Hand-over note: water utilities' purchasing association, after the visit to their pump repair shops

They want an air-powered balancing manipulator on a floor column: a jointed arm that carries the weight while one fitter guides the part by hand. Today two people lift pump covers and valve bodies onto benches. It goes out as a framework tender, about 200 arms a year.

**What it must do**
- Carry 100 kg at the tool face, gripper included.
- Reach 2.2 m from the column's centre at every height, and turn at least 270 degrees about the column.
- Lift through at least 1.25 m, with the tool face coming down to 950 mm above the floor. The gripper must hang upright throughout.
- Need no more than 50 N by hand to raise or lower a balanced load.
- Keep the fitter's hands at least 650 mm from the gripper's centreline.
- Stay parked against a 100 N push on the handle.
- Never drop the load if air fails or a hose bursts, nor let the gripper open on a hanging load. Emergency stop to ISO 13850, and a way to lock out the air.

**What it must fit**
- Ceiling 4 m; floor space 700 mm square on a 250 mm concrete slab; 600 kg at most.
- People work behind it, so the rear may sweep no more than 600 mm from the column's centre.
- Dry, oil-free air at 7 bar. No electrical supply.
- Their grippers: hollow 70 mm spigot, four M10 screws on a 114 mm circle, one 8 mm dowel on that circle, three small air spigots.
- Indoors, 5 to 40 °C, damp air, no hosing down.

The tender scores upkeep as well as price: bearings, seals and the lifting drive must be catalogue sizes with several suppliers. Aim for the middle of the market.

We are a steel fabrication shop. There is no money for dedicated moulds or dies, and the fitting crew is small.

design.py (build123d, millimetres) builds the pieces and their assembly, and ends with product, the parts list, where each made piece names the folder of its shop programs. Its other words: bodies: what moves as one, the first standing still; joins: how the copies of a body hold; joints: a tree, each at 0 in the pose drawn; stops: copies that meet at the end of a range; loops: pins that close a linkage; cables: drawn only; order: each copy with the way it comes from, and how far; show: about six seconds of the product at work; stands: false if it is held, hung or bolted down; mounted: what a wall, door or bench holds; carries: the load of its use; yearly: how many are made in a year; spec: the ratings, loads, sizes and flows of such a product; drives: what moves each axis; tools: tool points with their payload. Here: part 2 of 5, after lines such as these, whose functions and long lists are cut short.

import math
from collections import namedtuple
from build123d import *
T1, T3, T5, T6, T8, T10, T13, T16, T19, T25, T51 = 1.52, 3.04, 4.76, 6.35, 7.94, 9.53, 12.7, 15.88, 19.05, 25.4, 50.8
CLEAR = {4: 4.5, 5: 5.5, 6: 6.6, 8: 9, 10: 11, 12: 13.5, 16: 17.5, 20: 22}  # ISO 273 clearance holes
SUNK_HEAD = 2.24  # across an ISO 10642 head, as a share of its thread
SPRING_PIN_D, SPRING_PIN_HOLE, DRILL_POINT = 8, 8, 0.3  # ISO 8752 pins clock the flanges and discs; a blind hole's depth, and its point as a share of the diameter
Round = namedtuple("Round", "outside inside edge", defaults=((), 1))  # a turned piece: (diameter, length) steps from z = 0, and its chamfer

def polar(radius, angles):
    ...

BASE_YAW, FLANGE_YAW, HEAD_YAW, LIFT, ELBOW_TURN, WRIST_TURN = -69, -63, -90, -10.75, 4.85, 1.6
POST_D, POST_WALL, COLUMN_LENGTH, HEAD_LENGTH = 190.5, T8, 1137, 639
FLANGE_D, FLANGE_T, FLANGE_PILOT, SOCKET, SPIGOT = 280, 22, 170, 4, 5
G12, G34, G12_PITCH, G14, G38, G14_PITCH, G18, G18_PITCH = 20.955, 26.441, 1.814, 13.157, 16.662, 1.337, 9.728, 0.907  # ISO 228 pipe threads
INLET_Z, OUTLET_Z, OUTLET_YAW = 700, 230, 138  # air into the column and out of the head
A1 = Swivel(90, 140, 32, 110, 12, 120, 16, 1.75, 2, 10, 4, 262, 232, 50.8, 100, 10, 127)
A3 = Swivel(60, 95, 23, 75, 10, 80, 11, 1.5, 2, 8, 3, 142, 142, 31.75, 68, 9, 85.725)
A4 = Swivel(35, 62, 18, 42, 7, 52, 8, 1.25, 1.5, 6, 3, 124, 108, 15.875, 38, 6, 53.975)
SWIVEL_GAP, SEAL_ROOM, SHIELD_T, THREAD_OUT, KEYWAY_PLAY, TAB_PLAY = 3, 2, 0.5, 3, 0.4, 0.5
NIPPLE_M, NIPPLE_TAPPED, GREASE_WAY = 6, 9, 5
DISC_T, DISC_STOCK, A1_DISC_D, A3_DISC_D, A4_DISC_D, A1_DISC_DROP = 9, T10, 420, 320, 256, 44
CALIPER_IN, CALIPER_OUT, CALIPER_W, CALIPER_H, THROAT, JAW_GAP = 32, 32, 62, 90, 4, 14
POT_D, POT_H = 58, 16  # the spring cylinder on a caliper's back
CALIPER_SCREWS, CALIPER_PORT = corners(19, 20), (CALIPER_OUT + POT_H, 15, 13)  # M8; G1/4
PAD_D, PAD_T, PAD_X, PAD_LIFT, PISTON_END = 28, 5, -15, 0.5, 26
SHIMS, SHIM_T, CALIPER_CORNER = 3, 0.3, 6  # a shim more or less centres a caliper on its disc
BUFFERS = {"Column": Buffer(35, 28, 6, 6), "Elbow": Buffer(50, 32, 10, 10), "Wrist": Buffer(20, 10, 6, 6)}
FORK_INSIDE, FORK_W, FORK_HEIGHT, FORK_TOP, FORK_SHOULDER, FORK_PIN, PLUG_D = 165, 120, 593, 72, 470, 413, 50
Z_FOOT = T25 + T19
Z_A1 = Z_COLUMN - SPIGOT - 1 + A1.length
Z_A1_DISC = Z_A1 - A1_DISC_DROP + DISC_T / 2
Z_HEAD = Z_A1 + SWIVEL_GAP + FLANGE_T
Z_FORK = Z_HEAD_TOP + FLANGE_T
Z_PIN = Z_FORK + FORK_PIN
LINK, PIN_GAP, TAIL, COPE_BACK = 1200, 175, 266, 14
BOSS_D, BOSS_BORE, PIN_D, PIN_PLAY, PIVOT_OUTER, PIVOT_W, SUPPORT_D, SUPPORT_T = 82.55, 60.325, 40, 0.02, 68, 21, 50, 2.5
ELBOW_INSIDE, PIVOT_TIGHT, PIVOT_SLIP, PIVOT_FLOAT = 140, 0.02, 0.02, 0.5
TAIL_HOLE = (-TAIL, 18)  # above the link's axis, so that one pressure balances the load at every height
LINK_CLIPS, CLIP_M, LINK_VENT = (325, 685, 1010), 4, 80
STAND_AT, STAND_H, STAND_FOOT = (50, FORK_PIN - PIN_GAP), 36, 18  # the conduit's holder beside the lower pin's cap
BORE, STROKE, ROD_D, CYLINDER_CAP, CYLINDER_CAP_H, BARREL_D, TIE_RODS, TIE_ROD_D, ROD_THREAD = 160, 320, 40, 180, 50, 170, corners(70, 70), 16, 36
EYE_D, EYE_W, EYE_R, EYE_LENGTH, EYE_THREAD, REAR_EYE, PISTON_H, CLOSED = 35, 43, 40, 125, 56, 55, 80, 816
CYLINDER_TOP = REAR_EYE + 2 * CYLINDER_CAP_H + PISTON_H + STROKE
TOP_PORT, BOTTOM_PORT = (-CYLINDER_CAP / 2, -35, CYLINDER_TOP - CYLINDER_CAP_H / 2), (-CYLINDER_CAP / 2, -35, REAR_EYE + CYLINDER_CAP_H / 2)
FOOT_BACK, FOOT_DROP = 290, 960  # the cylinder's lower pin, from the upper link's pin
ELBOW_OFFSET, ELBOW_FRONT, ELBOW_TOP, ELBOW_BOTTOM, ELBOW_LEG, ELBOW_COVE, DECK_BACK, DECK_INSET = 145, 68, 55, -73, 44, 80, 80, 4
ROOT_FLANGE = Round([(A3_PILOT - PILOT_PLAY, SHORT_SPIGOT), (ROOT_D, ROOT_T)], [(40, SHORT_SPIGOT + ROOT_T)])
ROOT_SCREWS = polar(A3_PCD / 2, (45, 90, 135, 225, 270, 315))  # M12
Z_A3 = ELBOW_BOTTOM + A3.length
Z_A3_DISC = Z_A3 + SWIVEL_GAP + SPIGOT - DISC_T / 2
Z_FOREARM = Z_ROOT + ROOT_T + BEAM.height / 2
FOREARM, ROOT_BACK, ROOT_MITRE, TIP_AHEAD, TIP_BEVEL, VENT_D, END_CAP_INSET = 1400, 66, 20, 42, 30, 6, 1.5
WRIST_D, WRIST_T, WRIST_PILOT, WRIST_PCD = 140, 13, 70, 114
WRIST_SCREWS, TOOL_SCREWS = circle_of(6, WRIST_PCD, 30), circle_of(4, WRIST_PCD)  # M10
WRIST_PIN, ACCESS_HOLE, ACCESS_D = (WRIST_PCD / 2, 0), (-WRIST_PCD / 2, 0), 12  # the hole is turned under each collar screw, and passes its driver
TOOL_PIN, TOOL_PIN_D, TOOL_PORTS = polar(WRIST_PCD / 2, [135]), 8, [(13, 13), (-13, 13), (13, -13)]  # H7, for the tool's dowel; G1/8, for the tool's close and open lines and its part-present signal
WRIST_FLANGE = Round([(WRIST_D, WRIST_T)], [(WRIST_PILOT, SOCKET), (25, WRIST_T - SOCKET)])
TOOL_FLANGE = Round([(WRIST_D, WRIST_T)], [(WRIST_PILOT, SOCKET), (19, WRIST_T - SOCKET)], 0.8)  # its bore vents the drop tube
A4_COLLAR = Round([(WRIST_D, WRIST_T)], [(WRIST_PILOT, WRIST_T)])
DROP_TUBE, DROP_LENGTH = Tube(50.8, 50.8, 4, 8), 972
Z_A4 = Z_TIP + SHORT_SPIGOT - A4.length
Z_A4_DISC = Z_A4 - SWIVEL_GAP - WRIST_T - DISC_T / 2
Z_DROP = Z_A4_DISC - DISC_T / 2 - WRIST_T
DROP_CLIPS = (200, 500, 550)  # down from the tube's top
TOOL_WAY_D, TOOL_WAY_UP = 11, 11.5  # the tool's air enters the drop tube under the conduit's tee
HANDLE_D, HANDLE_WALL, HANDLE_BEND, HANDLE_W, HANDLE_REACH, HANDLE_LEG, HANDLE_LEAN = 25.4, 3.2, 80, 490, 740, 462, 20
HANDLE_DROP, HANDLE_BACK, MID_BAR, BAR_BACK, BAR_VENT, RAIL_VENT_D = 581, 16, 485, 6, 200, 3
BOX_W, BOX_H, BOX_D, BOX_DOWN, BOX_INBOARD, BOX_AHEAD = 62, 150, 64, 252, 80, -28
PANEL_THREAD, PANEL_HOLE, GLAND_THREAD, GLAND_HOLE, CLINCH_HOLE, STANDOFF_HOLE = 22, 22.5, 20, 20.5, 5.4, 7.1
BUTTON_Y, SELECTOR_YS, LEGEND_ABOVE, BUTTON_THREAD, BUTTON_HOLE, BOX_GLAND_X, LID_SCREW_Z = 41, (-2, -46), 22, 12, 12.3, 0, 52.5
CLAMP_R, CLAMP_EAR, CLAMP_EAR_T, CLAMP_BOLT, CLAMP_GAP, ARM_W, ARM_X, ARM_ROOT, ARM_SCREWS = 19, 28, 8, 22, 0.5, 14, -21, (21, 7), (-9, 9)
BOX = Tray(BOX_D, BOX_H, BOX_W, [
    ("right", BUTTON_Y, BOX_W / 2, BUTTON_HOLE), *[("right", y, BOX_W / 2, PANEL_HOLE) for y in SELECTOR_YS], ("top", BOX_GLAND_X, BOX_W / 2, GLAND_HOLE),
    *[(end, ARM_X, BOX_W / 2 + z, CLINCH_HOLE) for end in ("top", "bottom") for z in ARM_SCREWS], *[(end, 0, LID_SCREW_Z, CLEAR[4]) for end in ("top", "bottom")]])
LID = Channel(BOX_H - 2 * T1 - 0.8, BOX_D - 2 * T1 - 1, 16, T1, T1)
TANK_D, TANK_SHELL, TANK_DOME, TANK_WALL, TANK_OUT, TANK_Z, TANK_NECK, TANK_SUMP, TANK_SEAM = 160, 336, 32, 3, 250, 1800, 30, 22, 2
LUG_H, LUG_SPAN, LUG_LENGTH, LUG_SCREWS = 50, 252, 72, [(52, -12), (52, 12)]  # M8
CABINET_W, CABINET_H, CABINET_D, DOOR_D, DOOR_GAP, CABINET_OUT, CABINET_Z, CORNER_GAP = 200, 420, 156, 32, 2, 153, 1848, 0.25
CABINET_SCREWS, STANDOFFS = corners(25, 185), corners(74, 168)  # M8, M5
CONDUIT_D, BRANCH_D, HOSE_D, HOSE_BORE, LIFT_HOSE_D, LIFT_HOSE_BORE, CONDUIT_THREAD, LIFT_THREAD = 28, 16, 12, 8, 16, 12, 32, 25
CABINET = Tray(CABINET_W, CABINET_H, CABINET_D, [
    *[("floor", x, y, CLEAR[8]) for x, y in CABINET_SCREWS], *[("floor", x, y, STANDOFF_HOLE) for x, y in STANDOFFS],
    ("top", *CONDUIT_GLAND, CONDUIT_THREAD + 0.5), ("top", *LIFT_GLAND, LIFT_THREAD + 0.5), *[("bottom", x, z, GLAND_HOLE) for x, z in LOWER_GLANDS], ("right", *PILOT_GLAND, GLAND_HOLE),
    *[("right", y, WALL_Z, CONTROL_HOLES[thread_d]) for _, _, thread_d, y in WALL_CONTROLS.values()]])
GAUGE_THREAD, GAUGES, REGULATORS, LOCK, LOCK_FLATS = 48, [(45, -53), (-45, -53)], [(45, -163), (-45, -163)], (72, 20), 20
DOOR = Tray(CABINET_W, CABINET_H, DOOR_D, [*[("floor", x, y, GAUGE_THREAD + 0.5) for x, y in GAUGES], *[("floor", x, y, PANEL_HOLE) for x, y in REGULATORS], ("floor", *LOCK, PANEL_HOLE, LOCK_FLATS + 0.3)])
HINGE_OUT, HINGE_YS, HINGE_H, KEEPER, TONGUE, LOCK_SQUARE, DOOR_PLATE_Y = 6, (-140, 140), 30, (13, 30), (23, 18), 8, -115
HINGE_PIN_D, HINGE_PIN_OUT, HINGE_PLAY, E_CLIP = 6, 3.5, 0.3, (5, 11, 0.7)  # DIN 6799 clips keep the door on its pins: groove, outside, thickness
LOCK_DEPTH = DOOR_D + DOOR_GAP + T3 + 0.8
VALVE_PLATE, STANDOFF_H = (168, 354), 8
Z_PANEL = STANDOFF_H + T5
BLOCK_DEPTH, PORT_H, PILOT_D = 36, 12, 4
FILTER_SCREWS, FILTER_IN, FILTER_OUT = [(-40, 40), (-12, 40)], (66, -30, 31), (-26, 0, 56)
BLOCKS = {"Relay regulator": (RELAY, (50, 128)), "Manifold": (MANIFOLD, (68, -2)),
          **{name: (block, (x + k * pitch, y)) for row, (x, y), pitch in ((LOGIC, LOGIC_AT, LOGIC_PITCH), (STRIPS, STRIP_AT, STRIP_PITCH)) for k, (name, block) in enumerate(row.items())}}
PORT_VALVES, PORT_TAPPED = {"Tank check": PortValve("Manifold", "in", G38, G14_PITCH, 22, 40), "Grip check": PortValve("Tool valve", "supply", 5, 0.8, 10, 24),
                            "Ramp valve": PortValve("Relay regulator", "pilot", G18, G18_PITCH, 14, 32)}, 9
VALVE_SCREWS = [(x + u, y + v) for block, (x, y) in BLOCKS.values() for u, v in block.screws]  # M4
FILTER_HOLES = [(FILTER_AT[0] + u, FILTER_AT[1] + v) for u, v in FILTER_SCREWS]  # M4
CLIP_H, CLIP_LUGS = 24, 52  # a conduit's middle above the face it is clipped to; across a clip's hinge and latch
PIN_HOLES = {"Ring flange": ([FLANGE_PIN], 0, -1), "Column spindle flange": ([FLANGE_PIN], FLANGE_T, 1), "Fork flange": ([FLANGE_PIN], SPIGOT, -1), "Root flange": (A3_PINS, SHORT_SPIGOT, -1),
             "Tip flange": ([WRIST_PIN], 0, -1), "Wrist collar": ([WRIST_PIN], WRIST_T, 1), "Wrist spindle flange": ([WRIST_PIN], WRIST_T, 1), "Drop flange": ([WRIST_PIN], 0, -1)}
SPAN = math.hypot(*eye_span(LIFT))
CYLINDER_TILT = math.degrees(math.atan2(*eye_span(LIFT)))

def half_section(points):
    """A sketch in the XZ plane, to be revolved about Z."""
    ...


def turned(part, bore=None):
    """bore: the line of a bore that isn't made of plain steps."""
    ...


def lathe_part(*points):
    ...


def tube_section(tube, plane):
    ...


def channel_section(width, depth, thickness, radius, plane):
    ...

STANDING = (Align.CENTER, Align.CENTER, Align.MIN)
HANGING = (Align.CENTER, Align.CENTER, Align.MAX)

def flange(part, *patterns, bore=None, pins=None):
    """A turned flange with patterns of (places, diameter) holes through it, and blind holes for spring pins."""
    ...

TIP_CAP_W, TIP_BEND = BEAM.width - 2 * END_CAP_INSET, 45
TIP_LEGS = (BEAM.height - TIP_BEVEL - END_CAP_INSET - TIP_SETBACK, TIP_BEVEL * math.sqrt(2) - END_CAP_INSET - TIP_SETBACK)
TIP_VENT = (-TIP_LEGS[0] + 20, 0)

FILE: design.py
def make_tip_cap():
    """Its outer face lies on z = 0; the bend starts at x = 0."""
    with BuildPart() as piece:
        with BuildSketch(Plane.XZ):
            with BuildLine():
                Line((-TIP_LEGS[0], T3 / 2), (0, T3 / 2))
                knee = JernArc((0, T3 / 2), (1, 0), 1.5 * T3, TIP_BEND)
                PolarLine(knee @ 1, TIP_LEGS[1], TIP_BEND)
            trace(line_width=T3)
        extrude(amount=TIP_CAP_W / 2, both=True)
        with Locations(TIP_VENT):
            Hole(VENT_D / 2)
    return piece.part


def make_root_flange():
    return flange(ROOT_FLANGE, (ROOT_SCREWS, CLEAR[12]), pins=PIN_HOLES["Root flange"])


def make_tip_flange():
    return flange(WRIST_FLANGE, (WRIST_SCREWS, 10), pins=PIN_HOLES["Tip flange"])


# ---- Wrist, drop tube and handle

def make_wrist_collar():
    return flange(A4_COLLAR, (WRIST_SCREWS, CLEAR[10]), pins=PIN_HOLES["Wrist collar"])


def make_drop_flange():
    return flange(WRIST_FLANGE, (WRIST_SCREWS, CLEAR[10]), ([ACCESS_HOLE], ACCESS_D), pins=PIN_HOLES["Drop flange"])


def make_tool_flange():
    return flange(TOOL_FLANGE, (TOOL_SCREWS, 10), (TOOL_PIN, TOOL_PIN_D), (TOOL_PORTS, G18))


def make_drop_tube():
    """Hangs from z = 0."""
    with BuildPart() as piece:
        extrude(tube_section(DROP_TUBE, Plane.XY), amount=-DROP_LENGTH)
        with BuildSketch(Plane.XZ):
            with Locations((DROP_TUBE.width / 2, -HANDLE_DROP)):  # the handle's seat
                Circle(HANDLE_D / 2)
        extrude(amount=DROP_TUBE.width, both=True, mode=Mode.SUBTRACT)
        with BuildSketch(Plane.YZ):
            with Locations(*[(0, -z) for z in DROP_CLIPS]):
                Circle(CLIP_M / 2)
            with Locations((0, TOOL_WAY_UP - DROP_CLIPS[-1])):
                Circle(TOOL_WAY_D / 2)
        extrude(amount=DROP_TUBE.width, mode=Mode.SUBTRACT)
    return piece.part


HANDLE_SIDE = [(-HANDLE_BACK, 0), (HANDLE_REACH, 0), (HANDLE_REACH + HANDLE_LEG * math.sin(math.radians(HANDLE_LEAN)), -HANDLE_LEG * math.cos(math.radians(HANDLE_LEAN)))]
HANDLE_PATH = [(x, HANDLE_W / 2, z) for x, z in HANDLE_SIDE] + [(x, -HANDLE_W / 2, z) for x, z in HANDLE_SIDE[::-1]]


def make_handle_loop():
    with BuildPart() as piece:
        with BuildLine() as path:
            FilletPolyline(*HANDLE_PATH, radius=HANDLE_BEND)
        with BuildSketch(Plane(HANDLE_PATH[0], z_dir=(1, 0, 0))):
            Circle(HANDLE_D / 2)
            Circle(HANDLE_D / 2 - HANDLE_WALL, mode=Mode.SUBTRACT)
        sweep(path=path.wire())
    return piece.part


def make_cross_bar():
    with BuildPart() as piece:
        with BuildSketch(Plane.YZ):
            Circle(HANDLE_D / 2)
            Circle(HANDLE_D / 2 - HANDLE_WALL, mode=Mode.SUBTRACT)
        extrude(amount=HANDLE_W / 2 - BAR_BACK, both=True)
        with Locations((-HANDLE_W / 2, 0), (HANDLE_W / 2, 0)):
            Cylinder(HANDLE_D / 2, 2 * HANDLE_D, mode=Mode.SUBTRACT)
        with Locations((BAR_VENT, 0)):  # a vent for welding and stoving
            Cylinder(RAIL_VENT_D / 2, HANDLE_D, align=HANGING, mode=Mode.SUBTRACT)
    return piece.part


def make_rail_cap():
    with BuildPart() as piece:
        with BuildSketch():
            Circle(HANDLE_D / 2 - 0.7)
            Circle(RAIL_VENT_D / 2, mode=Mode.SUBTRACT)  # vent
        extrude(amount=T3)
    return piece.part


def clamp_half(hole):
    with BuildPart() as piece:
        with BuildSketch():
            Circle(CLAMP_R)
            Rectangle(2 * (CLAMP_GAP + CLAMP_EAR_T), 2 * CLAMP_EAR)
            Circle(HANDLE_D / 2, mode=Mode.SUBTRACT)
            with Locations((CLAMP_GAP, 0)):
                Rectangle(2 * CLAMP_R, 2 * CLAMP_EAR, align=(Align.MIN, Align.CENTER), mode=Mode.INTERSECT)
        extrude(amount=T10)
        with BuildSketch(Plane.YZ):
            with Locations((-CLAMP_BOLT, T10 / 2), (CLAMP_BOLT, T10 / 2)):
                Circle(hole / 2)
        extrude(amount=CLAMP_R, mode=Mode.SUBTRACT)
    return piece.part


def make_clamp_half():
    return clamp_half(CLEAR[5])


def make_clamp_base():
    """The half behind the leg, which carries the box's arm."""
    return clamp_half(5)  # M5


def make_box_arm():
    """From the leg's middle, X runs toward the box and Y back."""
    back = -BOX_AHEAD - ARM_X
    knee, end = (BOX_INBOARD - BOX_W / 2, back), (BOX_INBOARD + ARM_SCREWS[1], back)
    with BuildPart() as piece:
        with BuildSketch():
            for start, stop in ((ARM_ROOT, knee), (knee, end)):
                SlotArc(Edge.make_line(start, stop), ARM_W)
            with Locations(*[(BOX_INBOARD + x, back) for x in ARM_SCREWS]):
                Circle(CLEAR[4] / 2, mode=Mode.SUBTRACT)
        extrude(amount=T3)
    return piece.part


# ---- Folded boxes

def tray_hole(box, face, a, b):
    """The middle of a hole on a tray's outside, with Z pointing out."""
    return {"floor": Pos(a, b, 0) * Rot(180, 0, 0), "right": Pos(box.width / 2, a, b) * Rot(0, 90, 0),
            "top": Pos(a, box.height / 2, b) * Rot(-90, 0, 0), "bottom": Pos(a, -box.height / 2, b) * Rot(90, 0, 0)}[face]


def hole_section(d, flats=None):
    """A round hole; two flats keep what sits in it from turning."""
    with BuildSketch() as sketch:
        Circle(d / 2)
        if flats:
            Rectangle(2 * d, flats, mode=Mode.INTERSECT)
    return sketch.sketch


def tray(box):
    """Its floor lies on z = 0; the side walls cover the edges of the end walls."""
    bend = 2 * T1
    with BuildPart() as piece:
        extrude(channel_section(box.width, box.depth, T1, T1, Plane.XZ), amount=box.height / 2 - bend, both=True)
        extrude(channel_section(box.height, box.depth, T1, T1, Plane.YZ), amount=box.width / 2 - bend, both=True)
        with BuildSketch(Plane.XY.offset(bend)):
            with GridLocations(box.width - T1, 0, 2, 1):
                Rectangle(T1, box.height)
            with GridLocations(0, box.height - T1, 1, 2):
                Rectangle(box.width - 2 * (T1 + CORNER_GAP), T1)
        extrude(amount=box.depth - bend)
        for face, a, b, *size in box.holes:
            extrude(tray_hole(box, face, a, b) * hole_section(*size), amount=bend, both=True, mode=Mode.SUBTRACT)
    return piece.part


def make_valve_box():
    return tray(BOX)


def make_cabinet():
    return tray(CABINET)


def make_door():
    return tray(DOOR)


def make_box_lid():
    width, height, depth, thickness, radius = LID
    with BuildPart() as piece:
        extrude(channel_section(width, depth, thickness, radius, Plane.XZ), amount=height / 2, both=True)
        with Locations(Pos(0, 0, BOX_W - LID_SCREW_Z) * Rot(0, 90, 0)):
            Hole(CLINCH_HOLE / 2)
    return piece.part


def make_valve_plate():
    with BuildPart() as piece:
        with BuildSketch():
            RectangleRounded(*VALVE_PLATE, 5)
        extrude(amount=T5)
        with Locations(*STANDOFFS):
            Hole(CLEAR[5] / 2)
        with Locations(*VALVE_SCREWS, *FILTER_HOLES):
            Hole(4 / 2)
    return piece.part


def make_lock_keeper():
    with BuildPart() as piece:
        with BuildSketch() as outline:
            Rectangle(*KEEPER, align=(Align.MIN, Align.CENTER))
            fillet(outline.vertices().group_by(Axis.X)[-1], 5)
        extrude(amount=T3)
    return piece.part


def make_lock_tongue():
    reach, width = TONGUE
    with BuildPart() as piece:
        with BuildSketch():
            with Locations((-width / 2, 0)):
                RectangleRounded(reach + width / 2, width, 6, align=(Align.MIN, Align.CENTER))
            Rectangle(LOCK_SQUARE + 0.2, LOCK_SQUARE + 0.2, mode=Mode.SUBTRACT)
        extrude(amount=T3)
    return piece.part


# ---- Bought pieces

SOCKET_HEADS = {4: (7, 3), 5: (8.5, 4), 6: (10, 5), 8: (13, 6), 10: (16, 8), 12: (18, 10), 16: (24, 14)}  # across, key
BUTTON_HEADS = {4: (7.6, 2.2, 2.5), 5: (9.5, 2.75, 3), 6: (10.5, 3.3, 4), 8: (14, 4.4, 5)}  # across, high, key
NUTS = {8: (13, 6.8), 16: (24, 14.8), 20: (30, 18)}  # across flats, high
NYLON_COLLAR = 2.4  # high
WASHERS = {10: (10.5, 20, 2), 16: (17, 30, 3), 20: (21, 37, 3)}


def sleeve(bore, outside, height):
    return lathe_part((bore / 2, 0), (outside / 2, 0), (outside / 2, height), (bore / 2, height))


def screw(d, length, head, key):
    """head: its outline from the shank to the top."""
    top = head[-1][1]
    with BuildPart() as piece:
        revolve(half_section([(0, -length), (d / 2 - 0.5, -length), (d / 2, 0.5 - length), *head, (0, top)]), Axis.Z)
        with BuildSketch(Plane.XY.offset(top)):
            RegularPolygon(key / 2, 6, major_radius=False)
        extrude(amount=-0.6 * key, mode=Mode.SUBTRACT)
    return piece.part


def make_socket_screw(d, length):
    across, key = SOCKET_HEADS[d]
    return screw(d, length, [(d / 2, 0), (across / 2, 0), (across / 2, 0.9 * d), (across / 2 - 0.1 * d, d)], key)


def make_button_screw(d, length):
    across, high, key = BUTTON_HEADS[d]
    return screw(d, length, [(d / 2, 0), (across / 2, 0), (across / 2, 0.15 * high), (0.4 * across, 0.6 * high), (0.62 * key, high)], key)


def make_sunk_screw(d, length):
    return screw(d, length, [(d / 2, -0.62 * d), (SUNK_HEAD * d / 2, 0)], 2 * d // 3)


def hexagon(flats, high, bore=0, shank=None):
    """A nut, or with shank = (diameter, length) a bolt."""
    with BuildPart() as piece:
        with BuildSketch():
            RegularPolygon(flats / 2, 6, major_radius=False)
        extrude(amount=high)
        revolve(half_section([(bore / 2, 0), (flats / 2 - 0.1, 0), (0.6 * flats, 0.06 * flats), (0.6 * flats, high - 0.06 * flats), (flats / 2 - 0.1, high), (bore / 2, high)]), Axis.Z, mode=Mode.INTERSECT)
        if shank:
            Cylinder(shank[0] / 2, shank[1], align=HANGING)
    return piece.part


def make_nut(d):
    return hexagon(*NUTS[d], bore=d)


def make_nylon_nut(d):
    flats, high = NUTS[d]
    with BuildPart() as piece:
        add(make_nut(d))
        revolve(half_section([(d / 2, high), (0.47 * flats, high), (0.4 * flats, high + NYLON_COLLAR), (d / 2, high + NYLON_COLLAR)]), Axis.Z)
    return piece.part


def make_flange_bolt():
    return hexagon(24, 10, shank=(16, 70))


def make_washer(d):
    return sleeve(*WASHERS[d])


SPRING_PINS = {"Flange pin": 14, "Column disc pin": 20, "Elbow disc pin": 40, "Wrist pin": 24}  # lengths


def make_spring_pin(length):
    with BuildPart() as piece:
        revolve(turned(Round([(SPRING_PIN_D, length)], [(SPRING_PIN_D - 3, length)], 0.6)), Axis.Z)
        Box(SPRING_PIN_D, 0.6, length, align=(Align.MIN, Align.CENTER, Align.MIN), mode=Mode.SUBTRACT)
    return piece.part


def make_e_clip():
    """It opens toward +X."""
    groove, outside, thickness = E_CLIP
    with BuildPart() as piece:
        with BuildSketch():
            Circle(outside / 2)
            Circle(groove / 2, mode=Mode.SUBTRACT)
            Rectangle(outside, 0.82 * groove, align=(Align.MIN, Align.CENTER), mode=Mode.SUBTRACT)
        extrude(amount=thickness)
    return piece.part


def make_buffer(name):
    d, height, thread_d, stud = BUFFERS[name]
    return lathe_part((0, -stud), (thread_d / 2, -stud), (thread_d / 2, 0), (d / 2, 0), (d / 2, height - 1), (d / 2 - 1, height), (0, height))


ANCHOR_LENGTH = 55  # above the floor; the studs go on 170 into the concrete


def make_anchor():
    return lathe_part((0, 0), (9, 0), (10, -1), (10, -ANCHOR_LENGTH), (0, -ANCHOR_LENGTH))


def make_clinch_nut():
    return lathe_part((2, -0.9), (CLINCH_HOLE / 2, -0.9), (CLINCH_HOLE / 2, 0), (3.95, 0), (3.95, 2), (2, 2))


def make_standoff():
    return sleeve(5, STANDOFF_HOLE, STANDOFF_H)


def race(swivel, z):
    """The radius of a taper bearing's outer raceway, z from the cone's back."""
    return swivel.outer / 2 - 0.06 * (swivel.outer - swivel.bore) - (z - swivel.width / 4) * math.tan(math.radians(12))


def make_cup(swivel):
    r, w = swivel.outer / 2, swivel.width
    return lathe_part((race(swivel, w / 4), w / 4), (r, w / 4), (r, w - 1), (r - 1, w), (race(swivel, w), w))


def make_cone(swivel):
    """Inner ring, rollers and cage."""
    r, w, depth = swivel.bore / 2, swivel.width, (swivel.outer - swivel.bore) / 2
    return lathe_part((r + 1, 0), (r + 0.45 * depth, 0), (r + 0.45 * depth, 0.18 * w), (race(swivel, w / 4) - 0.03, w / 4), (race(swivel, 0.9 * w) - 0.03, 0.9 * w),
                      (r + 0.22 * depth, 0.84 * w), (r + 0.22 * depth, w), (r, w), (r, 1))


def make_seal(swivel):
    lip, r, w = swivel.seal_d / 2, swivel.outer / 2, swivel.seal_w
    return lathe_part((lip, 1), (lip + 2.5, 1), (lip + 3.5, w - 2), (r - 2, w - 2), (r - 2, 0), (r, 0), (r, w), (lip + 1.5, w), (lip, 3))


def make_shield(swivel):
    """Clamped on the cone; its rim runs on the cup's face."""
    bore, r, rim = swivel.bore / 2 + 0.05, swivel.outer / 2 - 0.5, 0.05 - swivel.width / 4
    return lathe_part((bore, 0), (r - SHIELD_T, 0), (r - SHIELD_T, rim), (r, rim), (r, SHIELD_T), (bore, SHIELD_T))


def make_tab_washer(swivel):
    r = swivel.nut_d / 2
    with BuildPart() as piece:
        with BuildSketch():
            Circle(r + 2)
            Circle(swivel.bore / 2 + 0.1, mode=Mode.SUBTRACT)
            with Locations((swivel.bore / 2 - swivel.keyway + TAB_PLAY, 0)):
                Rectangle(2 * swivel.keyway, swivel.tab, align=(Align.MIN, Align.CENTER))
        extrude(amount=swivel.washer)
        with Locations((r, 0, swivel.washer)):  # the tab that is bent into the nut
            Box(4, swivel.tab - 0.5, 4, align=STANDING)
    return piece.part


def make_lock_nut(swivel):
    r, w = swivel.nut_d / 2, swivel.nut_w
    with BuildPart() as piece:
        revolve(half_section([(swivel.bore / 2, 0), (r - 2, 0), (r, 1.5), (r, w - 1), (r - 1, w), (swivel.bore / 2, w)]), Axis.Z)
        with PolarLocations(r, 4):
            Box(6, swivel.tab, w, align=STANDING, mode=Mode.SUBTRACT)
    return piece.part


def make_nipple():
    return lathe_part((0, -6), (NIPPLE_M / 2, -6), (NIPPLE_M / 2, 0), (4, 0), (4, 4), (2.2, 6), (3.2, 9), (2, 11), (0, 11))


PIVOT_RACE = (PIN_D + PIVOT_OUTER) / 4


def make_pivot_inner():
    return lathe_part((PIN_D / 2, 0), (PIVOT_RACE - 2, 0), (PIVOT_RACE - 2, 3), (PIVOT_RACE, 3), (PIVOT_RACE, PIVOT_W - 3), (PIVOT_RACE - 2, PIVOT_W - 3), (PIVOT_RACE - 2, PIVOT_W), (PIN_D / 2, PIVOT_W))


def make_pivot_outer():
    r, inner, lip = PIVOT_OUTER / 2, PIVOT_RACE + 0.03, PIVOT_RACE - 1.5
    return lathe_part((r - 1, 0), (r, 1), (r, PIVOT_W - 1), (r - 1, PIVOT_W), (lip + 1, PIVOT_W), (lip, PIVOT_W - 2.97), (inner, PIVOT_W - 2.97), (inner, 2.97), (lip, 2.97), (lip + 1, 0))


def make_plug():
    ribs = [p for z in (-12, -7) for p in ((PLUG_D / 2 - 0.3, z), (PLUG_D / 2 + 0.6, z + 3), (PLUG_D / 2 - 0.3, z + 3.5))]
    return lathe_part((PLUG_D / 2 - 2, -12), *ribs, (PLUG_D / 2 - 0.3, 0), (PLUG_D / 2 + 4, 0), (PLUG_D / 2 + 3, 7), (PLUG_D / 2 - 6, 13), (0, 16), (0, 14), (PLUG_D / 2 - 7, 11), (PLUG_D / 2 - 2, 6))


def make_caliper():
    """The origin is the middle of the disc's rim; X points away from the disc."""
    with BuildPart() as piece:
        with BuildSketch():
            RectangleRounded(CALIPER_IN + CALIPER_OUT, CALIPER_W, CALIPER_CORNER)
        extrude(amount=CALIPER_H / 2, both=True)
        with BuildSketch(Plane.YZ):
            Circle(POT_D / 2)
        extrude(amount=CALIPER_OUT + POT_H)
        with Locations((THROAT, 0, 0)):
            Box(2 * CALIPER_IN, CALIPER_W, JAW_GAP, align=(Align.MAX, Align.CENTER, Align.CENTER), mode=Mode.SUBTRACT)
        with Locations((PAD_X, 0, 0)):
            Cylinder(PAD_D / 2 + 0.05, 2 * PISTON_END, mode=Mode.SUBTRACT)
        with Locations((0, 0, CALIPER_H / 2), (0, 0, -CALIPER_H / 2)):
            with Locations(*CALIPER_SCREWS):
                Cylinder(8 / 2, 2 * 15, mode=Mode.SUBTRACT)
        with Locations(Pos(CALIPER_PORT) * Rot(0, 90, 0)):
            Cylinder(G14 / 2, 11, align=HANGING, mode=Mode.SUBTRACT)
    return piece.part


HOSE_ELBOW_MOUTH = (22, 0, 13)


def make_hose_elbow():
    x, _, z = HOSE_ELBOW_MOUTH
    with BuildPart() as piece:
        revolve(half_section([(0, -9), (G14 / 2, -9), (G14 / 2, 0), (9, 0), (9, z + 6), (6, z + 9), (0, z + 9)]), Axis.Z)
        with Locations((0, 0, z)):
            Cylinder(9.5, x, rotation=(0, 90, 0), align=STANDING)
    return piece.part


def make_brake_piston():
    low = DISC_T / 2 + PAD_LIFT + PAD_T
    return lathe_part((0, low), (PAD_D / 2, low), (PAD_D / 2, PISTON_END), (0, PISTON_END))


def make_brake_pad():
    return lathe_part((0, 0), (PAD_D / 2 - 1, 0), (PAD_D / 2, 1), (PAD_D / 2, PAD_T), (0, PAD_T))


def make_cylinder_body():
    """The origin is the middle of the rear eye."""
    room = REAR_EYE + CYLINDER_CAP_H
    with BuildPart() as piece:
        with BuildSketch(Plane.XY.offset(REAR_EYE - 20), Plane.XY.offset(REAR_EYE), Plane.XY.offset(CYLINDER_TOP - CYLINDER_CAP_H)):
            RectangleRounded(CYLINDER_CAP, CYLINDER_CAP, 18)
        extrude(amount=CYLINDER_CAP_H)
        with Locations((0, 0, REAR_EYE)):
            Cylinder(BARREL_D / 2, CYLINDER_TOP - REAR_EYE, align=STANDING)
            with Locations(*TIE_RODS):
                Cylinder(TIE_ROD_D / 2, CYLINDER_TOP - REAR_EYE + 18, align=STANDING)
        with BuildSketch(Plane.XY.offset(CYLINDER_TOP)):
            with Locations(*TIE_RODS):
                RegularPolygon(12, 6, major_radius=False)
        extrude(amount=13)
        with Locations((0, 0, CYLINDER_TOP)):
            Cylinder(65 / 2, 45, align=STANDING)
        with BuildSketch(Plane.XZ):
            Circle(EYE_R)
            Rectangle(2 * EYE_R, REAR_EYE, align=(Align.CENTER, Align.MIN))
            Circle(EYE_D / 2 + 0.02, mode=Mode.SUBTRACT)
        extrude(amount=EYE_W / 2, both=True)
        with Locations((0, 0, room)):
            Cylinder(BORE / 2, PISTON_H + STROKE, align=STANDING, mode=Mode.SUBTRACT)
            Cylinder(ROD_D / 2 + 0.04, CYLINDER_TOP, align=STANDING, mode=Mode.SUBTRACT)
        with Locations((0, 0, CYLINDER_TOP + 30)):
            Cylinder(25, 10, align=STANDING, mode=Mode.SUBTRACT)
        for port, way in ((TOP_PORT, HANGING), (BOTTOM_PORT, STANDING)):
            with Locations(Pos(port) * Rot(0, 90, 0)):
                Cylinder(G34 / 2, 20, align=STANDING, mode=Mode.SUBTRACT)
                Cylinder(8, 60, align=STANDING, mode=Mode.SUBTRACT)
            with Locations(Pos(port) * Pos(50, 0, 0)):
                Cylinder(7, CYLINDER_CAP_H, align=way, mode=Mode.SUBTRACT)
    return piece.part


ROD_TOP = CLOSED - REAR_EYE - CYLINDER_CAP_H - EYE_LENGTH + EYE_THREAD  # from the piston's underside
ROD_THREAD_LENGTH, PISTON_GROOVES, PISTON_ROOT = 72, ((8, 12), (30, 20), (60, 12)), 146


def make_cylinder_rod():
    r = BORE / 2 - 0.1
    grooves = [p for z, w in PISTON_GROOVES for p in ((r, z), (PISTON_ROOT / 2, z), (PISTON_ROOT / 2, z + w), (r, z + w))]
    shoulder = ROD_TOP - ROD_THREAD_LENGTH
    return lathe_part((0, 0), (r, 0), *grooves, (r, PISTON_H), (ROD_D / 2, PISTON_H), (ROD_D / 2, shoulder), (ROD_THREAD / 2, shoulder), (ROD_THREAD / 2, ROD_TOP), (0, ROD_TOP))


def make_piston_seal():
    w = PISTON_GROOVES[0][1]
    return lathe_part((PISTON_ROOT / 2, 0), (BORE / 2 - 1, 0), (BORE / 2, w), (BORE / 2 - 2, w), (BORE / 2 - 3.5, 4), (PISTON_ROOT / 2 + 2, w), (PISTON_ROOT / 2, w))


def make_wear_band():
    return sleeve(PISTON_ROOT, BORE - 0.06, PISTON_GROOVES[1][1])


def make_rod_seal():
    return lathe_part((ROD_D / 2, 0), (ROD_D / 2 + 1.5, 0), (ROD_D / 2 + 2.5, 6), (23.5, 0), (25, 0), (25, 10), (ROD_D / 2 + 0.5, 10))


def make_rod_eye():
    with BuildPart() as piece:
        with BuildSketch(Plane.XZ):
            Circle(EYE_R)
            Circle(EYE_D / 2 + 0.02, mode=Mode.SUBTRACT)
        extrude(amount=EYE_W / 2, both=True)
        revolve(half_section([(ROD_THREAD / 2, -EYE_LENGTH), (28, -EYE_LENGTH), (28, 20 - EYE_LENGTH), (23, 30 - EYE_LENGTH), (20, -30), (0, -30),
                              (0, EYE_THREAD + 4 - EYE_LENGTH), (ROD_THREAD / 2, EYE_THREAD + 4 - EYE_LENGTH)]), Axis.Z)
    return piece.part


def make_rod_nut():
    return hexagon(55, 14, bore=ROD_THREAD)


ROD_COLLAR_D, ROD_COLLAR_H = 60, 18


def make_rod_collar():
    """Parked under the rod's nut; clamped lower on the rod, it meets the cylinder and ends the lift within the operator's reach."""
    with BuildPart() as piece:
        revolve(turned(Round([(ROD_COLLAR_D, ROD_COLLAR_H)], [(ROD_D, ROD_COLLAR_H)])), Axis.Z)
        Box(ROD_COLLAR_D, 1.5, ROD_COLLAR_H, align=(Align.MAX, Align.CENTER, Align.MIN), mode=Mode.SUBTRACT)
    return piece.part


# The valves on the cylinder: the mouths of their tapped ports, with Z pointing out, and the ends of their push-in ports
BLOCKER_SIZE, BLOCKER_SEAT, BLOCKER_SENSE = (46, 40, 68), 48, 18
BURST_MOUTH = Pos(-BLOCKER_SIZE[0] / 2, 0, BLOCKER_SEAT) * Rot(0, -90, 0)
SENSE_MOUTHS = {"Threshold valve": Pos(0, BLOCKER_SIZE[1] / 2, BLOCKER_SENSE) * Rot(-90, 0, 0), "Lowering valve": Pos(BLOCKER_SIZE[0] / 2, 0, BLOCKER_SENSE) * Rot(0, 90, 0),
                "Cylinder gauge": Pos(0, 0, BLOCKER_SIZE[2])}  # all three on the cylinder's side of the seat
BLOCKER_PILOT, THRESHOLD_IN, THRESHOLD_OUT, THRESHOLD_REFERENCE, LOWERING_PILOT = (31, 0, BLOCKER_SEAT), (0, 0, 46), (0, -20, 29), (0, -20, 16), (0, -20, 26)
LOWERING_EXHAUST = Pos(0, -LOWERING_PILOT[1], LOWERING_PILOT[2]) * Rot(-90, 0, 0)
MINIMUM_IN, MINIMUM_ON = (0, -20, 16), (-20, 0, 16)  # the empty pressure comes in, and goes on to the threshold valve
END_VALVE, END_VALVE_DOWN, END_IN, END_OUT = (36, 32, 36), 105, (32, 0, -8), (32, 0, 8)  # it stands that far under the cylinder's top
TIE_ROD_TO_BARREL = BARREL_D / 2 - math.hypot(*TIE_RODS[0])
BURST_LENGTH, LIMITER_LENGTH = 46, 40

def make_blocking_valve():
    with BuildPart() as piece:
        Box(*BLOCKER_SIZE, align=STANDING)
        Cylinder(G34 / 2, 16, align=HANGING)
        with Locations((0, 0, BLOCKER_SEAT)):
            Cylinder(5, BLOCKER_PILOT[0], rotation=(0, 90, 0), align=STANDING)
        with Locations((0, 0, BLOCKER_SEAT + 8)):
            Cylinder(8, BLOCKER_SEAT + 24, align=HANGING, mode=Mode.SUBTRACT)
        with Locations(BURST_MOUTH):
            Cylinder(G12 / 2, 14, align=HANGING, mode=Mode.SUBTRACT)
            Cylinder(LIFT_HOSE_BORE / 2, BLOCKER_SIZE[0] / 2, align=HANGING, mode=Mode.SUBTRACT)
        with Locations(*SENSE_MOUTHS.values()):
            Cylinder(G18 / 2, 9, align=HANGING, mode=Mode.SUBTRACT)
            Cylinder(2, BLOCKER_SIZE[1] / 2, align=HANGING, mode=Mode.SUBTRACT)
    return piece.part


def make_burst_valve():
    bore = LIFT_HOSE_BORE / 2
    return lathe_part((bore, -12), (G12 / 2, -12), (G12 / 2, 0), (14, 0), (14, 28), (12, 30), (12, BURST_LENGTH), (bore, BURST_LENGTH))


def small_valve(*outline):
    """A round body on a G1/8 stud."""
    return lathe_part((0, -7), (G18 / 2, -7), (G18 / 2, 0), (7, 0), (7, 8), *outline)


def side_ports(*ends):
    """Push-in ports that stand out from the Z axis."""
    with BuildPart() as stubs:
        for x, y, z in ends:
            with Locations(Plane((0, 0, z), z_dir=(x, y, 0)).location):
                Cylinder(PILOT_D / 2 + 3, math.hypot(x, y), align=STANDING)
    return stubs.part


def make_threshold_valve():
    with BuildPart() as piece:
        add(small_valve((12, 8), (12, 36), (5, 36), (5, THRESHOLD_IN[2]), (0, THRESHOLD_IN[2])))
        add(side_ports(THRESHOLD_OUT, THRESHOLD_REFERENCE))
    return piece.part


def make_lowering_valve():
    """Its pilot on one side, its choked exhaust on the other, and the hand knob at its end."""
    with BuildPart() as piece:
        add(small_valve((12, 8), (12, 40), (4, 40), (4, 45), (10, 45), (10, 55), (0, 55)))
        add(side_ports(LOWERING_PILOT))
        with Locations(LOWERING_EXHAUST):
            Cylinder(7, 12, align=HANGING)
            Cylinder(G18 / 2, PORT_TAPPED, align=HANGING, mode=Mode.SUBTRACT)
    return piece.part


def make_minimum_valve():
    """Its silencer is at its end."""
    with BuildPart() as piece:
        add(small_valve((12, 8), (12, 28), (6, 28), (5, 40), (0, 40)))
        add(side_ports(MINIMUM_IN, MINIMUM_ON))
    return piece.part


def make_end_valve():
    """Its jaws straddle a tie rod, whose axis is Z, and reach in to the barrel; the piston's magnet works it."""
    length, width, height = END_VALVE
    with BuildPart() as piece:
        with BuildSketch():
            with Locations((TIE_ROD_TO_BARREL, 0)):
                RectangleRounded(length, width, 3, align=(Align.MIN, Align.CENTER))
            with Locations((-length / 2, 0)):
                SlotCenterToCenter(length, TIE_ROD_D, mode=Mode.SUBTRACT)
        extrude(amount=height / 2, both=True)
        for (x, y, z), tube in ((END_IN, 8), (END_OUT, PILOT_D)):
            with Locations(Pos(x, y, z) * Rot(0, 90, 0)):
                Cylinder(tube / 2 + 3, PORT_H, align=HANGING)
    return piece.part


def make_cylinder_gauge():
    return small_valve((18, 8), (20, 10), (20, 32), (18, 32), (18, 30), (0, 30))


def make_rise_limiter():
    return lathe_part((8, -14), (G34 / 2, -14), (G34 / 2, 0), (17, 0), (17, LIMITER_LENGTH), (G34 / 2, LIMITER_LENGTH), (G34 / 2, LIMITER_LENGTH - 16), (8, LIMITER_LENGTH - 16))


def make_silencer():
    return lathe_part((8, -14), (G34 / 2, -14), (G34 / 2, 0), (17, 0), (17, 8), (14, 8), (11, 42), (0, 42), (0, 38), (8, 38))


INLET_LENGTH, CHECK_VALVE_H, UNION_OUT, UNION_IN = 66, 70, 28, 26


def make_inlet_valve():
    """A ball valve; its threaded end takes the hose inside the column."""
    with BuildPart() as piece:
        revolve(half_section([(5, -UNION_IN), (9, -UNION_IN), (9, -12), (G12 / 2, -12), (G12 / 2, 0), (14, 0), (14, 12), (17, 16), (17, 44), (14, 48), (14, INLET_LENGTH),
                              (G12 / 2, INLET_LENGTH), (G12 / 2, INLET_LENGTH - 14), (5, INLET_LENGTH - 14)]), Axis.Z)
        with Locations((-15, 0, 30)):
            Cylinder(6, 14, rotation=(0, -90, 0), align=STANDING)
        with Locations((-29, 0, 22)):
            Box(4, 16, 80, align=STANDING)
    return piece.part


def make_check_valve():
    """With the coupling plug for the mains."""
    return lathe_part((5, -12), (G12 / 2, -12), (G12 / 2, 0), (14, 0), (14, 36), (7, 36), (7, CHECK_VALVE_H), (5, CHECK_VALVE_H))


def make_union():
    return lathe_part((5, -UNION_IN), (9, -UNION_IN), (9, -12), (G12 / 2, -12), (G12 / 2, 0), (13, 0), (13, 9), (10, 9), (10, UNION_OUT), (5, UNION_OUT))


TANK_TOP, TANK_BOTTOM = TANK_SHELL / 2 + TANK_DOME + TANK_NECK, -TANK_SHELL / 2 - TANK_DOME - TANK_SUMP


def make_tank():
    """Its two feet point along +X, to the head."""
    with BuildPart() as piece:
        for inset, mode in ((0, Mode.ADD), (TANK_WALL, Mode.SUBTRACT)):
            if inset:
                with Locations((0, 0, TANK_BOTTOM)):
                    Cylinder(10, TANK_TOP - TANK_BOTTOM, align=STANDING)
                with Locations(*[(TANK_D / 2 - 10, T13 / 2 + T5 / 2, z) for z in (LUG_SPAN / 2, -LUG_SPAN / 2)]):
                    Box(60, T5, LUG_H, align=(Align.MIN, Align.CENTER, Align.CENTER))
                with Locations((0, 0, TANK_SHELL / 2 - 2 * TANK_SEAM), (0, 0, 2 * TANK_SEAM - TANK_SHELL / 2)):  # the girth seams
                    Torus(TANK_D / 2 - 0.5, TANK_SEAM + 0.5)
            with BuildSketch(Plane.XZ):
                Rectangle(TANK_D - 2 * inset, TANK_SHELL)
                with GridLocations(0, TANK_SHELL, 1, 2):
                    Ellipse(TANK_D / 2 - inset, TANK_DOME - inset)
                split(bisect_by=Plane.YZ)
            revolve(axis=Axis.Z, mode=mode)
        Hole(G14 / 2)
        with BuildSketch(Plane.XZ):
            with Locations(*[(TANK_OUT - POST_D / 2 - x, z + y) for x, y in LUG_SCREWS for z in (LUG_SPAN / 2, -LUG_SPAN / 2)]):
                Circle(CLEAR[8] / 2)
        extrude(amount=-T25, mode=Mode.SUBTRACT)
    return piece.part


TEE_PORTS = [(22, 0, 20, HOSE_D), (0, 18, 20, 8)]


def make_tank_tee():
    """Two tube ports, and a relief valve on top."""
    with BuildPart() as piece:
        revolve(half_section([(0, -10), (G14 / 2, -10), (G14 / 2, 0), (9, 0), (9, 29), (5, 29), (5, 34), (0, 34)]), Axis.Z)
        with Locations((0, 0, 20)):
            Cylinder(8, 22, rotation=(0, 90, 0), align=STANDING)
            Cylinder(6, 18, rotation=(-90, 0, 0), align=STANDING)
            Cylinder(HOSE_BORE / 2, 22, rotation=(0, 90, 0), align=STANDING, mode=Mode.SUBTRACT)
            Cylinder(2.5, 18, rotation=(-90, 0, 0), align=STANDING, mode=Mode.SUBTRACT)
        with Locations((0, 0, 26)):
            Cylinder(4.5, 36, align=HANGING, mode=Mode.SUBTRACT)
    return piece.part


def make_drain_cock():
    return lathe_part((2, -10), (G14 / 2, -10), (G14 / 2, 0), (8, 0), (8, 22), (5, 26), (4, 46), (2, 46))


def make_panel_nut(d):
    return sleeve(d, d + 6, 5)


GLAND_H = 20


def make_gland(thread, bore):
    with BuildPart() as piece:
        with BuildSketch():
            RegularPolygon(thread / 2 + 2, 6, major_radius=False)
        extrude(amount=6)
        revolve(half_section([(0, -9), (thread / 2, -9), (thread / 2, 0), (thread / 2 + 1.5, 6), (thread / 2 + 1.5, GLAND_H - 5), (bore / 2 + 2, GLAND_H), (0, GLAND_H)]), Axis.Z)
        Hole(bore / 2 + 0.2)
    return piece.part


SPIGOT_REACH = 34


def make_conduit_clip(length=20, spigots=(), grommet=False, height=CLIP_H, foot=30):
    """The conduit runs along X, over the screw; spigots: the sides on which a branch leaves; grommet: an outlet through the foot."""
    with BuildPart() as piece:
        with BuildSketch(Plane.YZ):
            with Locations((0, height)):
                Circle(CONDUIT_D / 2 + 5)
            Rectangle(foot, height, align=(Align.CENTER, Align.MIN))
        extrude(amount=length / 2, both=True)
        if not spigots:
            with BuildSketch(Plane.YZ):
                with Locations((0, height)):
                    SlotOverall(CLIP_LUGS, 10)
            extrude(amount=length / 2 - 3, both=True)
        for side in spigots:
            with Locations(Pos(0, 0, height) * Rot(-90 * side, 0, 0)):
                Cylinder(BRANCH_D / 2 + 3, SPIGOT_REACH, align=STANDING)
                Cylinder(BRANCH_D / 2 + 0.3, SPIGOT_REACH, align=STANDING, mode=Mode.SUBTRACT)
        with Locations((0, 0, height)):
            Cylinder(CONDUIT_D / 2 + 0.3, length, rotation=(0, 90, 0), mode=Mode.SUBTRACT)
        with Locations((0, 0, 4)):
            Cylinder(8.5 / 2, 2 * height, align=STANDING, mode=Mode.SUBTRACT)
        Hole(CLEAR[CLIP_M] / 2)
        if grommet:
            with Locations((-TOOL_WAY_UP, 0, -DROP_TUBE.wall - 0.5)):
                Cylinder(TOOL_WAY_D / 2 - 0.2, DROP_TUBE.wall + 1, align=STANDING)
                Cylinder(TOOL_WAY_D / 2 - 1, height, align=STANDING, mode=Mode.SUBTRACT)
    return piece.part


COUPLING_H = 19


def make_tool_coupling():
    """Its head lies in the tool flange's recess and takes one spigot of a tool; its tube is drawn out through the tapped hole to be plugged in, and doesn't turn with it."""
    with BuildPart() as piece:
        Cylinder(G18 / 2, WRIST_T - SOCKET, align=STANDING)
        Cylinder(4, COUPLING_H, align=STANDING)
        with BuildSketch():
            RegularPolygon(13 / 2, 6, major_radius=False)
        extrude(amount=0.5 - SOCKET)
        Hole(2.5 / 2)
        Cylinder(6 / 2, 2 * SOCKET, mode=Mode.SUBTRACT)
    return piece.part


TIE_H = (HANDLE_D + BRANCH_D) / 2 + 0.6  # a branch's middle from the rail's


def make_cable_tie():
    with BuildPart() as piece:
        with BuildSketch():
            for grow, mode in ((1.4, Mode.ADD), (0, Mode.SUBTRACT)):
                big, small = HANDLE_D / 2 + grow, BRANCH_D / 2 + 0.4 + grow
                (x, y), = polar(1, [math.degrees(math.acos((big - small) / TIE_H))])
                with BuildLine():
                    ThreePointArc((big * x, big * y), (-big, 0), (big * x, -big * y))
                    Line((big * x, -big * y), (TIE_H + small * x, -small * y))
                    ThreePointArc((TIE_H + small * x, -small * y), (TIE_H + small, 0), (TIE_H + small * x, small * y))
                    Line((TIE_H + small * x, small * y), (big * x, big * y))
                make_face(mode=mode)
            with Locations((TIE_H, BRANCH_D / 2 + 4.2)):
                Rectangle(8, 6)
        extrude(amount=3.8, both=True)
    return piece.part


def make_label_plate(width, height):
    with BuildPart() as piece:
        with BuildSketch():
            RectangleRounded(width, height, 1.5)
        extrude(amount=0.6)
    return piece.part


def make_selector_head():
    """A bezel and a lever, on the neck that goes through the panel."""
    with BuildPart() as piece:
        revolve(half_section([(0, -12), (PANEL_THREAD / 2, -12), (PANEL_THREAD / 2, 0), (14.5, 0), (14.5, 7), (11, 10), (11, 16), (0, 16)]), Axis.Z)
        with BuildSketch(Plane.XY.offset(16)):
            with Locations((8, 0)):
                SlotOverall(42, 12)
        extrude(amount=11)
    return piece.part


def make_button_head():
    return lathe_part((0, -12), (BUTTON_THREAD / 2, -12), (BUTTON_THREAD / 2, 0), (8, 0), (8, 4), (4.5, 4), (4.5, 12), (3.5, 13), (0, 13))


def make_stop_button_head():
    """A latching 30 mushroom on the neck of a small button."""
    return lathe_part((0, -12), (BUTTON_THREAD / 2, -12), (BUTTON_THREAD / 2, 0), (8, 0), (8, 6), (5, 6), (5, 16), (15, 18), (15, 23), (12, 26), (0, 26))


def make_emergency_head():
    """A 40 mushroom to ISO 13850."""
    return lathe_part((0, -12), (PANEL_THREAD / 2, -12), (PANEL_THREAD / 2, 0), (14.5, 0), (14.5, 9), (10, 9), (10, 22), (20, 24), (20, 30), (17, 33), (9, 35), (0, 35))


PANEL_PORTS = {BUTTON_THREAD: (-5, 5), PANEL_THREAD: (-9, 0, 9)}  # a lever's outlet is the middle one; on the handle its supply comes in at one end and goes on from the other


def make_panel_valve(thread):
    """Screwed on a head's neck from behind the panel."""
    with BuildPart() as piece:
        Box(thread + 8, thread + 8, thread + 2, align=STANDING)
        Cylinder(thread / 2, 12, align=STANDING, mode=Mode.SUBTRACT)
        with Locations(*[(x, 0, thread + 2) for x in PANEL_PORTS[thread]]):
            Cylinder(4, 6, align=STANDING)
    return piece.part


def make_block(name):
    block, tapped = BLOCKS[name][0], {valve.port: valve.thread for valve in PORT_VALVES.values() if valve.block == name}
    with BuildPart() as piece:
        with BuildSketch():
            RectangleRounded(block.width, block.height, 3)
        extrude(amount=BLOCK_DEPTH)
        for use, (x, y, tube) in block.ports.items():
            with Locations((x, y, BLOCK_DEPTH)):
                if use in tapped:
                    Cylinder(tapped[use] / 2, PORT_TAPPED, align=HANGING, mode=Mode.SUBTRACT)
                else:
                    Cylinder(tube / 2 + 3, PORT_H, align=STANDING)
        with Locations(*block.screws):
            Hole(CLEAR[4] / 2)
    return piece.part


def make_port_valve(name):
    _, _, thread_d, _, d, height = PORT_VALVES[name]
    return lathe_part((0, 2 - PORT_TAPPED), (thread_d / 2, 2 - PORT_TAPPED), (thread_d / 2, 0), (d / 2, 0), (d / 2, height - 3), (d / 2 - 1, height - 3), (d / 2 - 1, height), (0, height))


def make_filter():
    """Filter regulator and mist separator on their bracket."""
    x, y, z = FILTER_IN
    with BuildPart() as piece:
        with Locations((-26, 14, 0)):
            Box(50, 70, 3, align=STANDING)
        with Locations((0, 0, 3)):
            Box(102, 44, FILTER_OUT[2] - 3, align=STANDING)
        with Locations(*[Pos(side * 26, -22, z) * Rot(90, 0, 0) for side in (-1, 1)]):
            Cylinder(22, 78, align=STANDING)
            Cylinder(6, 90, align=STANDING)
        with Locations(Pos(26, 22, z) * Rot(-90, 0, 0)):
            Cylinder(18, 36, align=STANDING)
        with Locations((51, 0, z)):
            Cylinder(9, x - 51, rotation=(0, 90, 0), align=STANDING)
        with Locations((x, y, z)):
            Cylinder(10, 11 - y, rotation=(-90, 0, 0), align=STANDING)
        with Locations(FILTER_OUT):
            Cylinder(HOSE_D / 2 + 3, PORT_H, align=STANDING)
        with Locations(*FILTER_SCREWS):
            Hole(CLEAR[4] / 2)
    return piece.part


GAUGE_DEPTH, REGULATOR_DEPTH, REGULATOR_PORTS = 36, 44, [(-10, -8), (10, -8), (0, 10)]


def make_gauge():
    r = GAUGE_THREAD / 2
    return lathe_part((0, -GAUGE_DEPTH), (5, -GAUGE_DEPTH), (5, -24), (r, -24), (r, 0), (r + 3, 0), (r + 3, 4), (r + 1, 6), (r - 2.5, 6), (r - 2.5, 5), (r - 1, 5), (r - 1, 3), (0, 3))


def make_gauge_glass():
    return lathe_part((0, 3), (GAUGE_THREAD / 2 - 1, 3), (GAUGE_THREAD / 2 - 1, 5), (0, 5))


def make_pilot_regulator():
    """Its body lies behind z = 0; neck and knob go through the door."""
    with BuildPart() as piece:
        Box(35, 35, REGULATOR_DEPTH - 8, align=HANGING)
        revolve(half_section([(0, 0), (PANEL_THREAD / 2, 0), (PANEL_THREAD / 2, 9), (6, 9), (6, 12), (10.5, 12), (10.5, 27), (9, 29), (0, 29)]), Axis.Z)
        with Locations(*[(x, y, -REGULATOR_DEPTH) for x, y in REGULATOR_PORTS]):
            Cylinder(5, 8, align=STANDING)
    return piece.part


def make_lock_body():
    with BuildPart() as piece:
        extrude(hole_section(PANEL_THREAD, LOCK_FLATS), amount=-20)
        revolve(half_section([(0, 0), (14, 0), (13, 4), (0, 4)]), Axis.Z)
        with Locations((0, 0, 4)):
            CounterBoreHole(7, 9, 8)
    return piece.part


def make_lock_insert():
    with BuildPart() as piece:
        revolve(half_section([(0, -LOCK_DEPTH), (8.9, -LOCK_DEPTH), (8.9, -20.05), (6.95, -20.05), (6.95, -3.95), (8.9, -3.95), (8.9, 3), (0, 3)]), Axis.Z)
        with Locations((0, 0, -LOCK_DEPTH)):
            Box(LOCK_SQUARE, LOCK_SQUARE, T3 - 0.2, align=HANGING)
            Cylinder(6 / 2, 2 * 10, mode=Mode.SUBTRACT)
        with Locations((0, 0, 3)):
            Box(2.5, 20, 3, align=HANGING, mode=Mode.SUBTRACT)
    return piece.part


def make_hinge_half(side):
    """side -1: the lower half, with the pin, on the cabinet; 1: the upper half on the door. The axis is Y."""
    r, groove, low, high, top = HINGE_PIN_D / 2, E_CLIP[0] / 2, HINGE_H + HINGE_PLAY, HINGE_H + HINGE_PLAY + E_CLIP[2] + 0.05, HINGE_H + HINGE_PIN_OUT
    hinge_pin = lathe_part((0, 0), (r, 0), (r, low), (groove, low), (groove, high), (r, high), (r, top - 0.5), (r - 0.5, top), (0, top))
    with BuildPart() as piece:
        with BuildSketch(Plane.XZ):
            Circle(5)
            with Locations((1 - HINGE_OUT, side * 9.5)):
                Rectangle(2, 17)
            with Locations((2.5 - HINGE_OUT, side * 2.5)):
                Rectangle(4, 3)
            if side > 0:
                Circle(r + 0.05, mode=Mode.SUBTRACT)
        extrude(amount=-side * HINGE_H)
        if side < 0:
            add(hinge_pin, rotation=(-90, 0, 0))
    return piece.part


# ---- Frames: along the arm X points forward, and Y to the cabinet's side

UPRIGHT, OVER, BACK, OUTWARD = Rot(90, 0, 0), Rot(180, 0, 0), Rot(0, 0, 180), Rot(0, 90, 0)
BASE = Rot(0, 0, BASE_YAW)
PLATES, NECK = BASE * Rot(0, 0, 45), Rot(0, 0, FLANGE_YAW)
HEAD = Rot(0, 0, HEAD_YAW)
UPPER = HEAD * Pos(0, 0, Z_PIN) * Rot(0, -LIFT, 0)
LOWER = Pos(0, 0, -PIN_GAP) * UPPER
ELBOW = UPPER * Pos(LINK, 0, 0) * Rot(0, LIFT, 0) * Pos(ELBOW_OFFSET, 0, 0)
FORE = ELBOW * Rot(0, 0, ELBOW_TURN)
BOOM = FORE * Pos(0, 0, Z_FOREARM)
TIP = FORE * Pos(FOREARM, 0, 0)
WRIST = TIP * Rot(0, 0, WRIST_TURN)
DROP = WRIST * Pos(0, 0, Z_DROP)
HANDLE = DROP * Pos(DROP_TUBE.width / 2, 0, -HANDLE_DROP)
LEGS = {side: HANDLE * Pos(HANDLE_REACH, side * HANDLE_W / 2, 0) * Rot(0, -HANDLE_LEAN, 0) for side in (1, -1)}
BOXES = {side: leg * Pos(BOX_AHEAD, BOX_W / 2 - side * BOX_INBOARD, -BOX_DOWN) * UPRIGHT for side, leg in LEGS.items()}
FOOT_EYE, TAIL_EYE = HEAD * Pos(-FOOT_BACK, 0, Z_PIN - FOOT_DROP), UPPER * Pos(TAIL_HOLE[0], 0, TAIL_HOLE[1])
CYLINDER = FOOT_EYE * Rot(0, CYLINDER_TILT, 0)
PISTON = CYLINDER * Pos(0, 0, REAR_EYE + CYLINDER_CAP_H + SPAN - CLOSED)
BLOCKER, BREATHER = (CYLINDER * Pos(port) * Rot(0, -90, 0) * BACK for port in (TOP_PORT, BOTTOM_PORT))
BURST, SENSORS = BLOCKER * BURST_MOUTH, {name: BLOCKER * mouth for name, mouth in SENSE_MOUTHS.items()}
SENSORS |= {"Minimum valve": SENSORS["Lowering valve"] * LOWERING_EXHAUST}
END_SENSOR = CYLINDER * Pos(*TIE_RODS[2], CYLINDER_TOP - END_VALVE_DOWN) * Rot(0, 0, -135)
STOP_DOG = FORE * BACK * Pos(0, 0, Z_A3_DISC + DISC_T / 2)
STAND = HEAD * Pos(STAND_AT[0], FORK_INSIDE / 2 + T16, Z_FORK + STAND_AT[1]) * Rot(-90, 0, 0) * Rot(0, 0, -90)
TANK = HEAD * Pos(0, -TANK_OUT, TANK_Z) * Rot(0, 0, 90)
CASE = HEAD * Location(Plane((0, CABINET_OUT, CABINET_Z), x_dir=(-1, 0, 0), z_dir=(0, 1, 0)))
PANEL = CASE * Pos(0, 0, Z_PANEL)
FRONT = CASE * Pos(0, 0, CABINET_D + DOOR_GAP + DOOR_D) * Rot(0, 180, 0)
HINGES = [CASE * Pos(CABINET_W / 2 + HINGE_OUT, y, CABINET_D + DOOR_GAP / 2) for y in HINGE_YS]
LATCH = FRONT * tray_hole(DOOR, "floor", *LOCK)
INLET = BASE * BACK * Pos(POST_D / 2, 0, Z_FOOT + INLET_Z) * OUTWARD
OUTLET = HEAD * Rot(0, 0, OUTLET_YAW) * Pos(POST_D / 2, 0, Z_HEAD + FLANGE_T - SOCKET + OUTLET_Z) * OUTWARD

# Each swivel: its sizes, the housing's body and frame, the spindle's body and frame; z = 0 is the housing's sealed end
SWIVELS = {"Column": (A1, "frame", NECK * Pos(0, 0, Z_A1) * Rot(0, 0, 150), "head", HEAD * Pos(0, 0, Z_A1)),
           "Elbow": (A3, "elbow", ELBOW * Pos(0, 0, Z_A3) * Rot(0, 0, -40), "forearm", FORE * Pos(0, 0, Z_A3)),
           "Wrist": (A4, "forearm", TIP * Pos(0, 0, Z_A4) * Rot(0, 0, -120) * OVER, "drop", WRIST * Pos(0, 0, Z_A4) * OVER)}
DISCS = {"Column": ("frame", NECK * Pos(0, 0, Z_A1_DISC), A1_DISC_D), "Elbow": ("forearm", FORE * Pos(0, 0, Z_A3_DISC), A3_DISC_D), "Wrist": ("drop", WRIST * Pos(0, 0, Z_A4_DISC), A4_DISC_D)}  # body, middle, diameter
CALIPERS = {"Column": ("head", HEAD * BACK * Pos(A1_DISC_D / 2, 0, Z_A1_DISC)), "Elbow": ("elbow", ELBOW * Pos(A3_DISC_D / 2, 0, Z_A3_DISC) * OVER),
            "Wrist": ("forearm", TIP * BACK * Pos(A4_DISC_D / 2, 0, Z_A4_DISC))}  # the shelf lies on +Z
UPPER_JAWS = {name: frame * (OVER if name == "Elbow" else Pos()) for name, (_, frame) in CALIPERS.items()}
JAWS = {f"{name.lower()} {jaw}": (name, frame * turn * Pos(PAD_X, 0, 0)) for name, frame in UPPER_JAWS.items() for jaw, turn in (("brake", Pos()), ("brake under", OVER))}  # each piston's body: its swivel, and its axis
HOSE_TURNS = {"Column": -120, "Elbow": 0, "Wrist": 180}  # each caliper's hose leaves sideways, down or up
# Each pivot: the body that holds the pin, the link, its middle, and the room between the plates
PIVOTS = [("head", "upper link", HEAD * Pos(0, 0, Z_PIN), FORK_INSIDE), ("head", "lower link", HEAD * Pos(0, 0, Z_PIN - PIN_GAP), FORK_INSIDE),
          ("elbow", "upper link", ELBOW * Pos(-ELBOW_OFFSET, 0, 0), ELBOW_INSIDE), ("elbow", "lower link", ELBOW * Pos(-ELBOW_OFFSET, 0, -PIN_GAP), ELBOW_INSIDE)]
EYES = [("head", FOOT_EYE), ("upper link", TAIL_EYE)]
RAIL_TIES, LEG_TIE, BAR_TIE = (85, 400, 678), 61, 125
# Each box's heads and valves, from the top: stop, brakes and set-down on one side; release, grip and load on the other
CONTROLS = {1: (("Stop button", "Stop"), ("Selector", "Selector"), ("Set-down", "Selector")), -1: (("Button", "Button"), ("Selector", "Selector"), ("Selector", "Selector"))}

PLACES = {}  # piece: [(body, location), ...]


def place(name, body, frame, *locations):
    PLACES.setdefault(name, []).extend((body, frame * location) for location in locations or [Pos()])
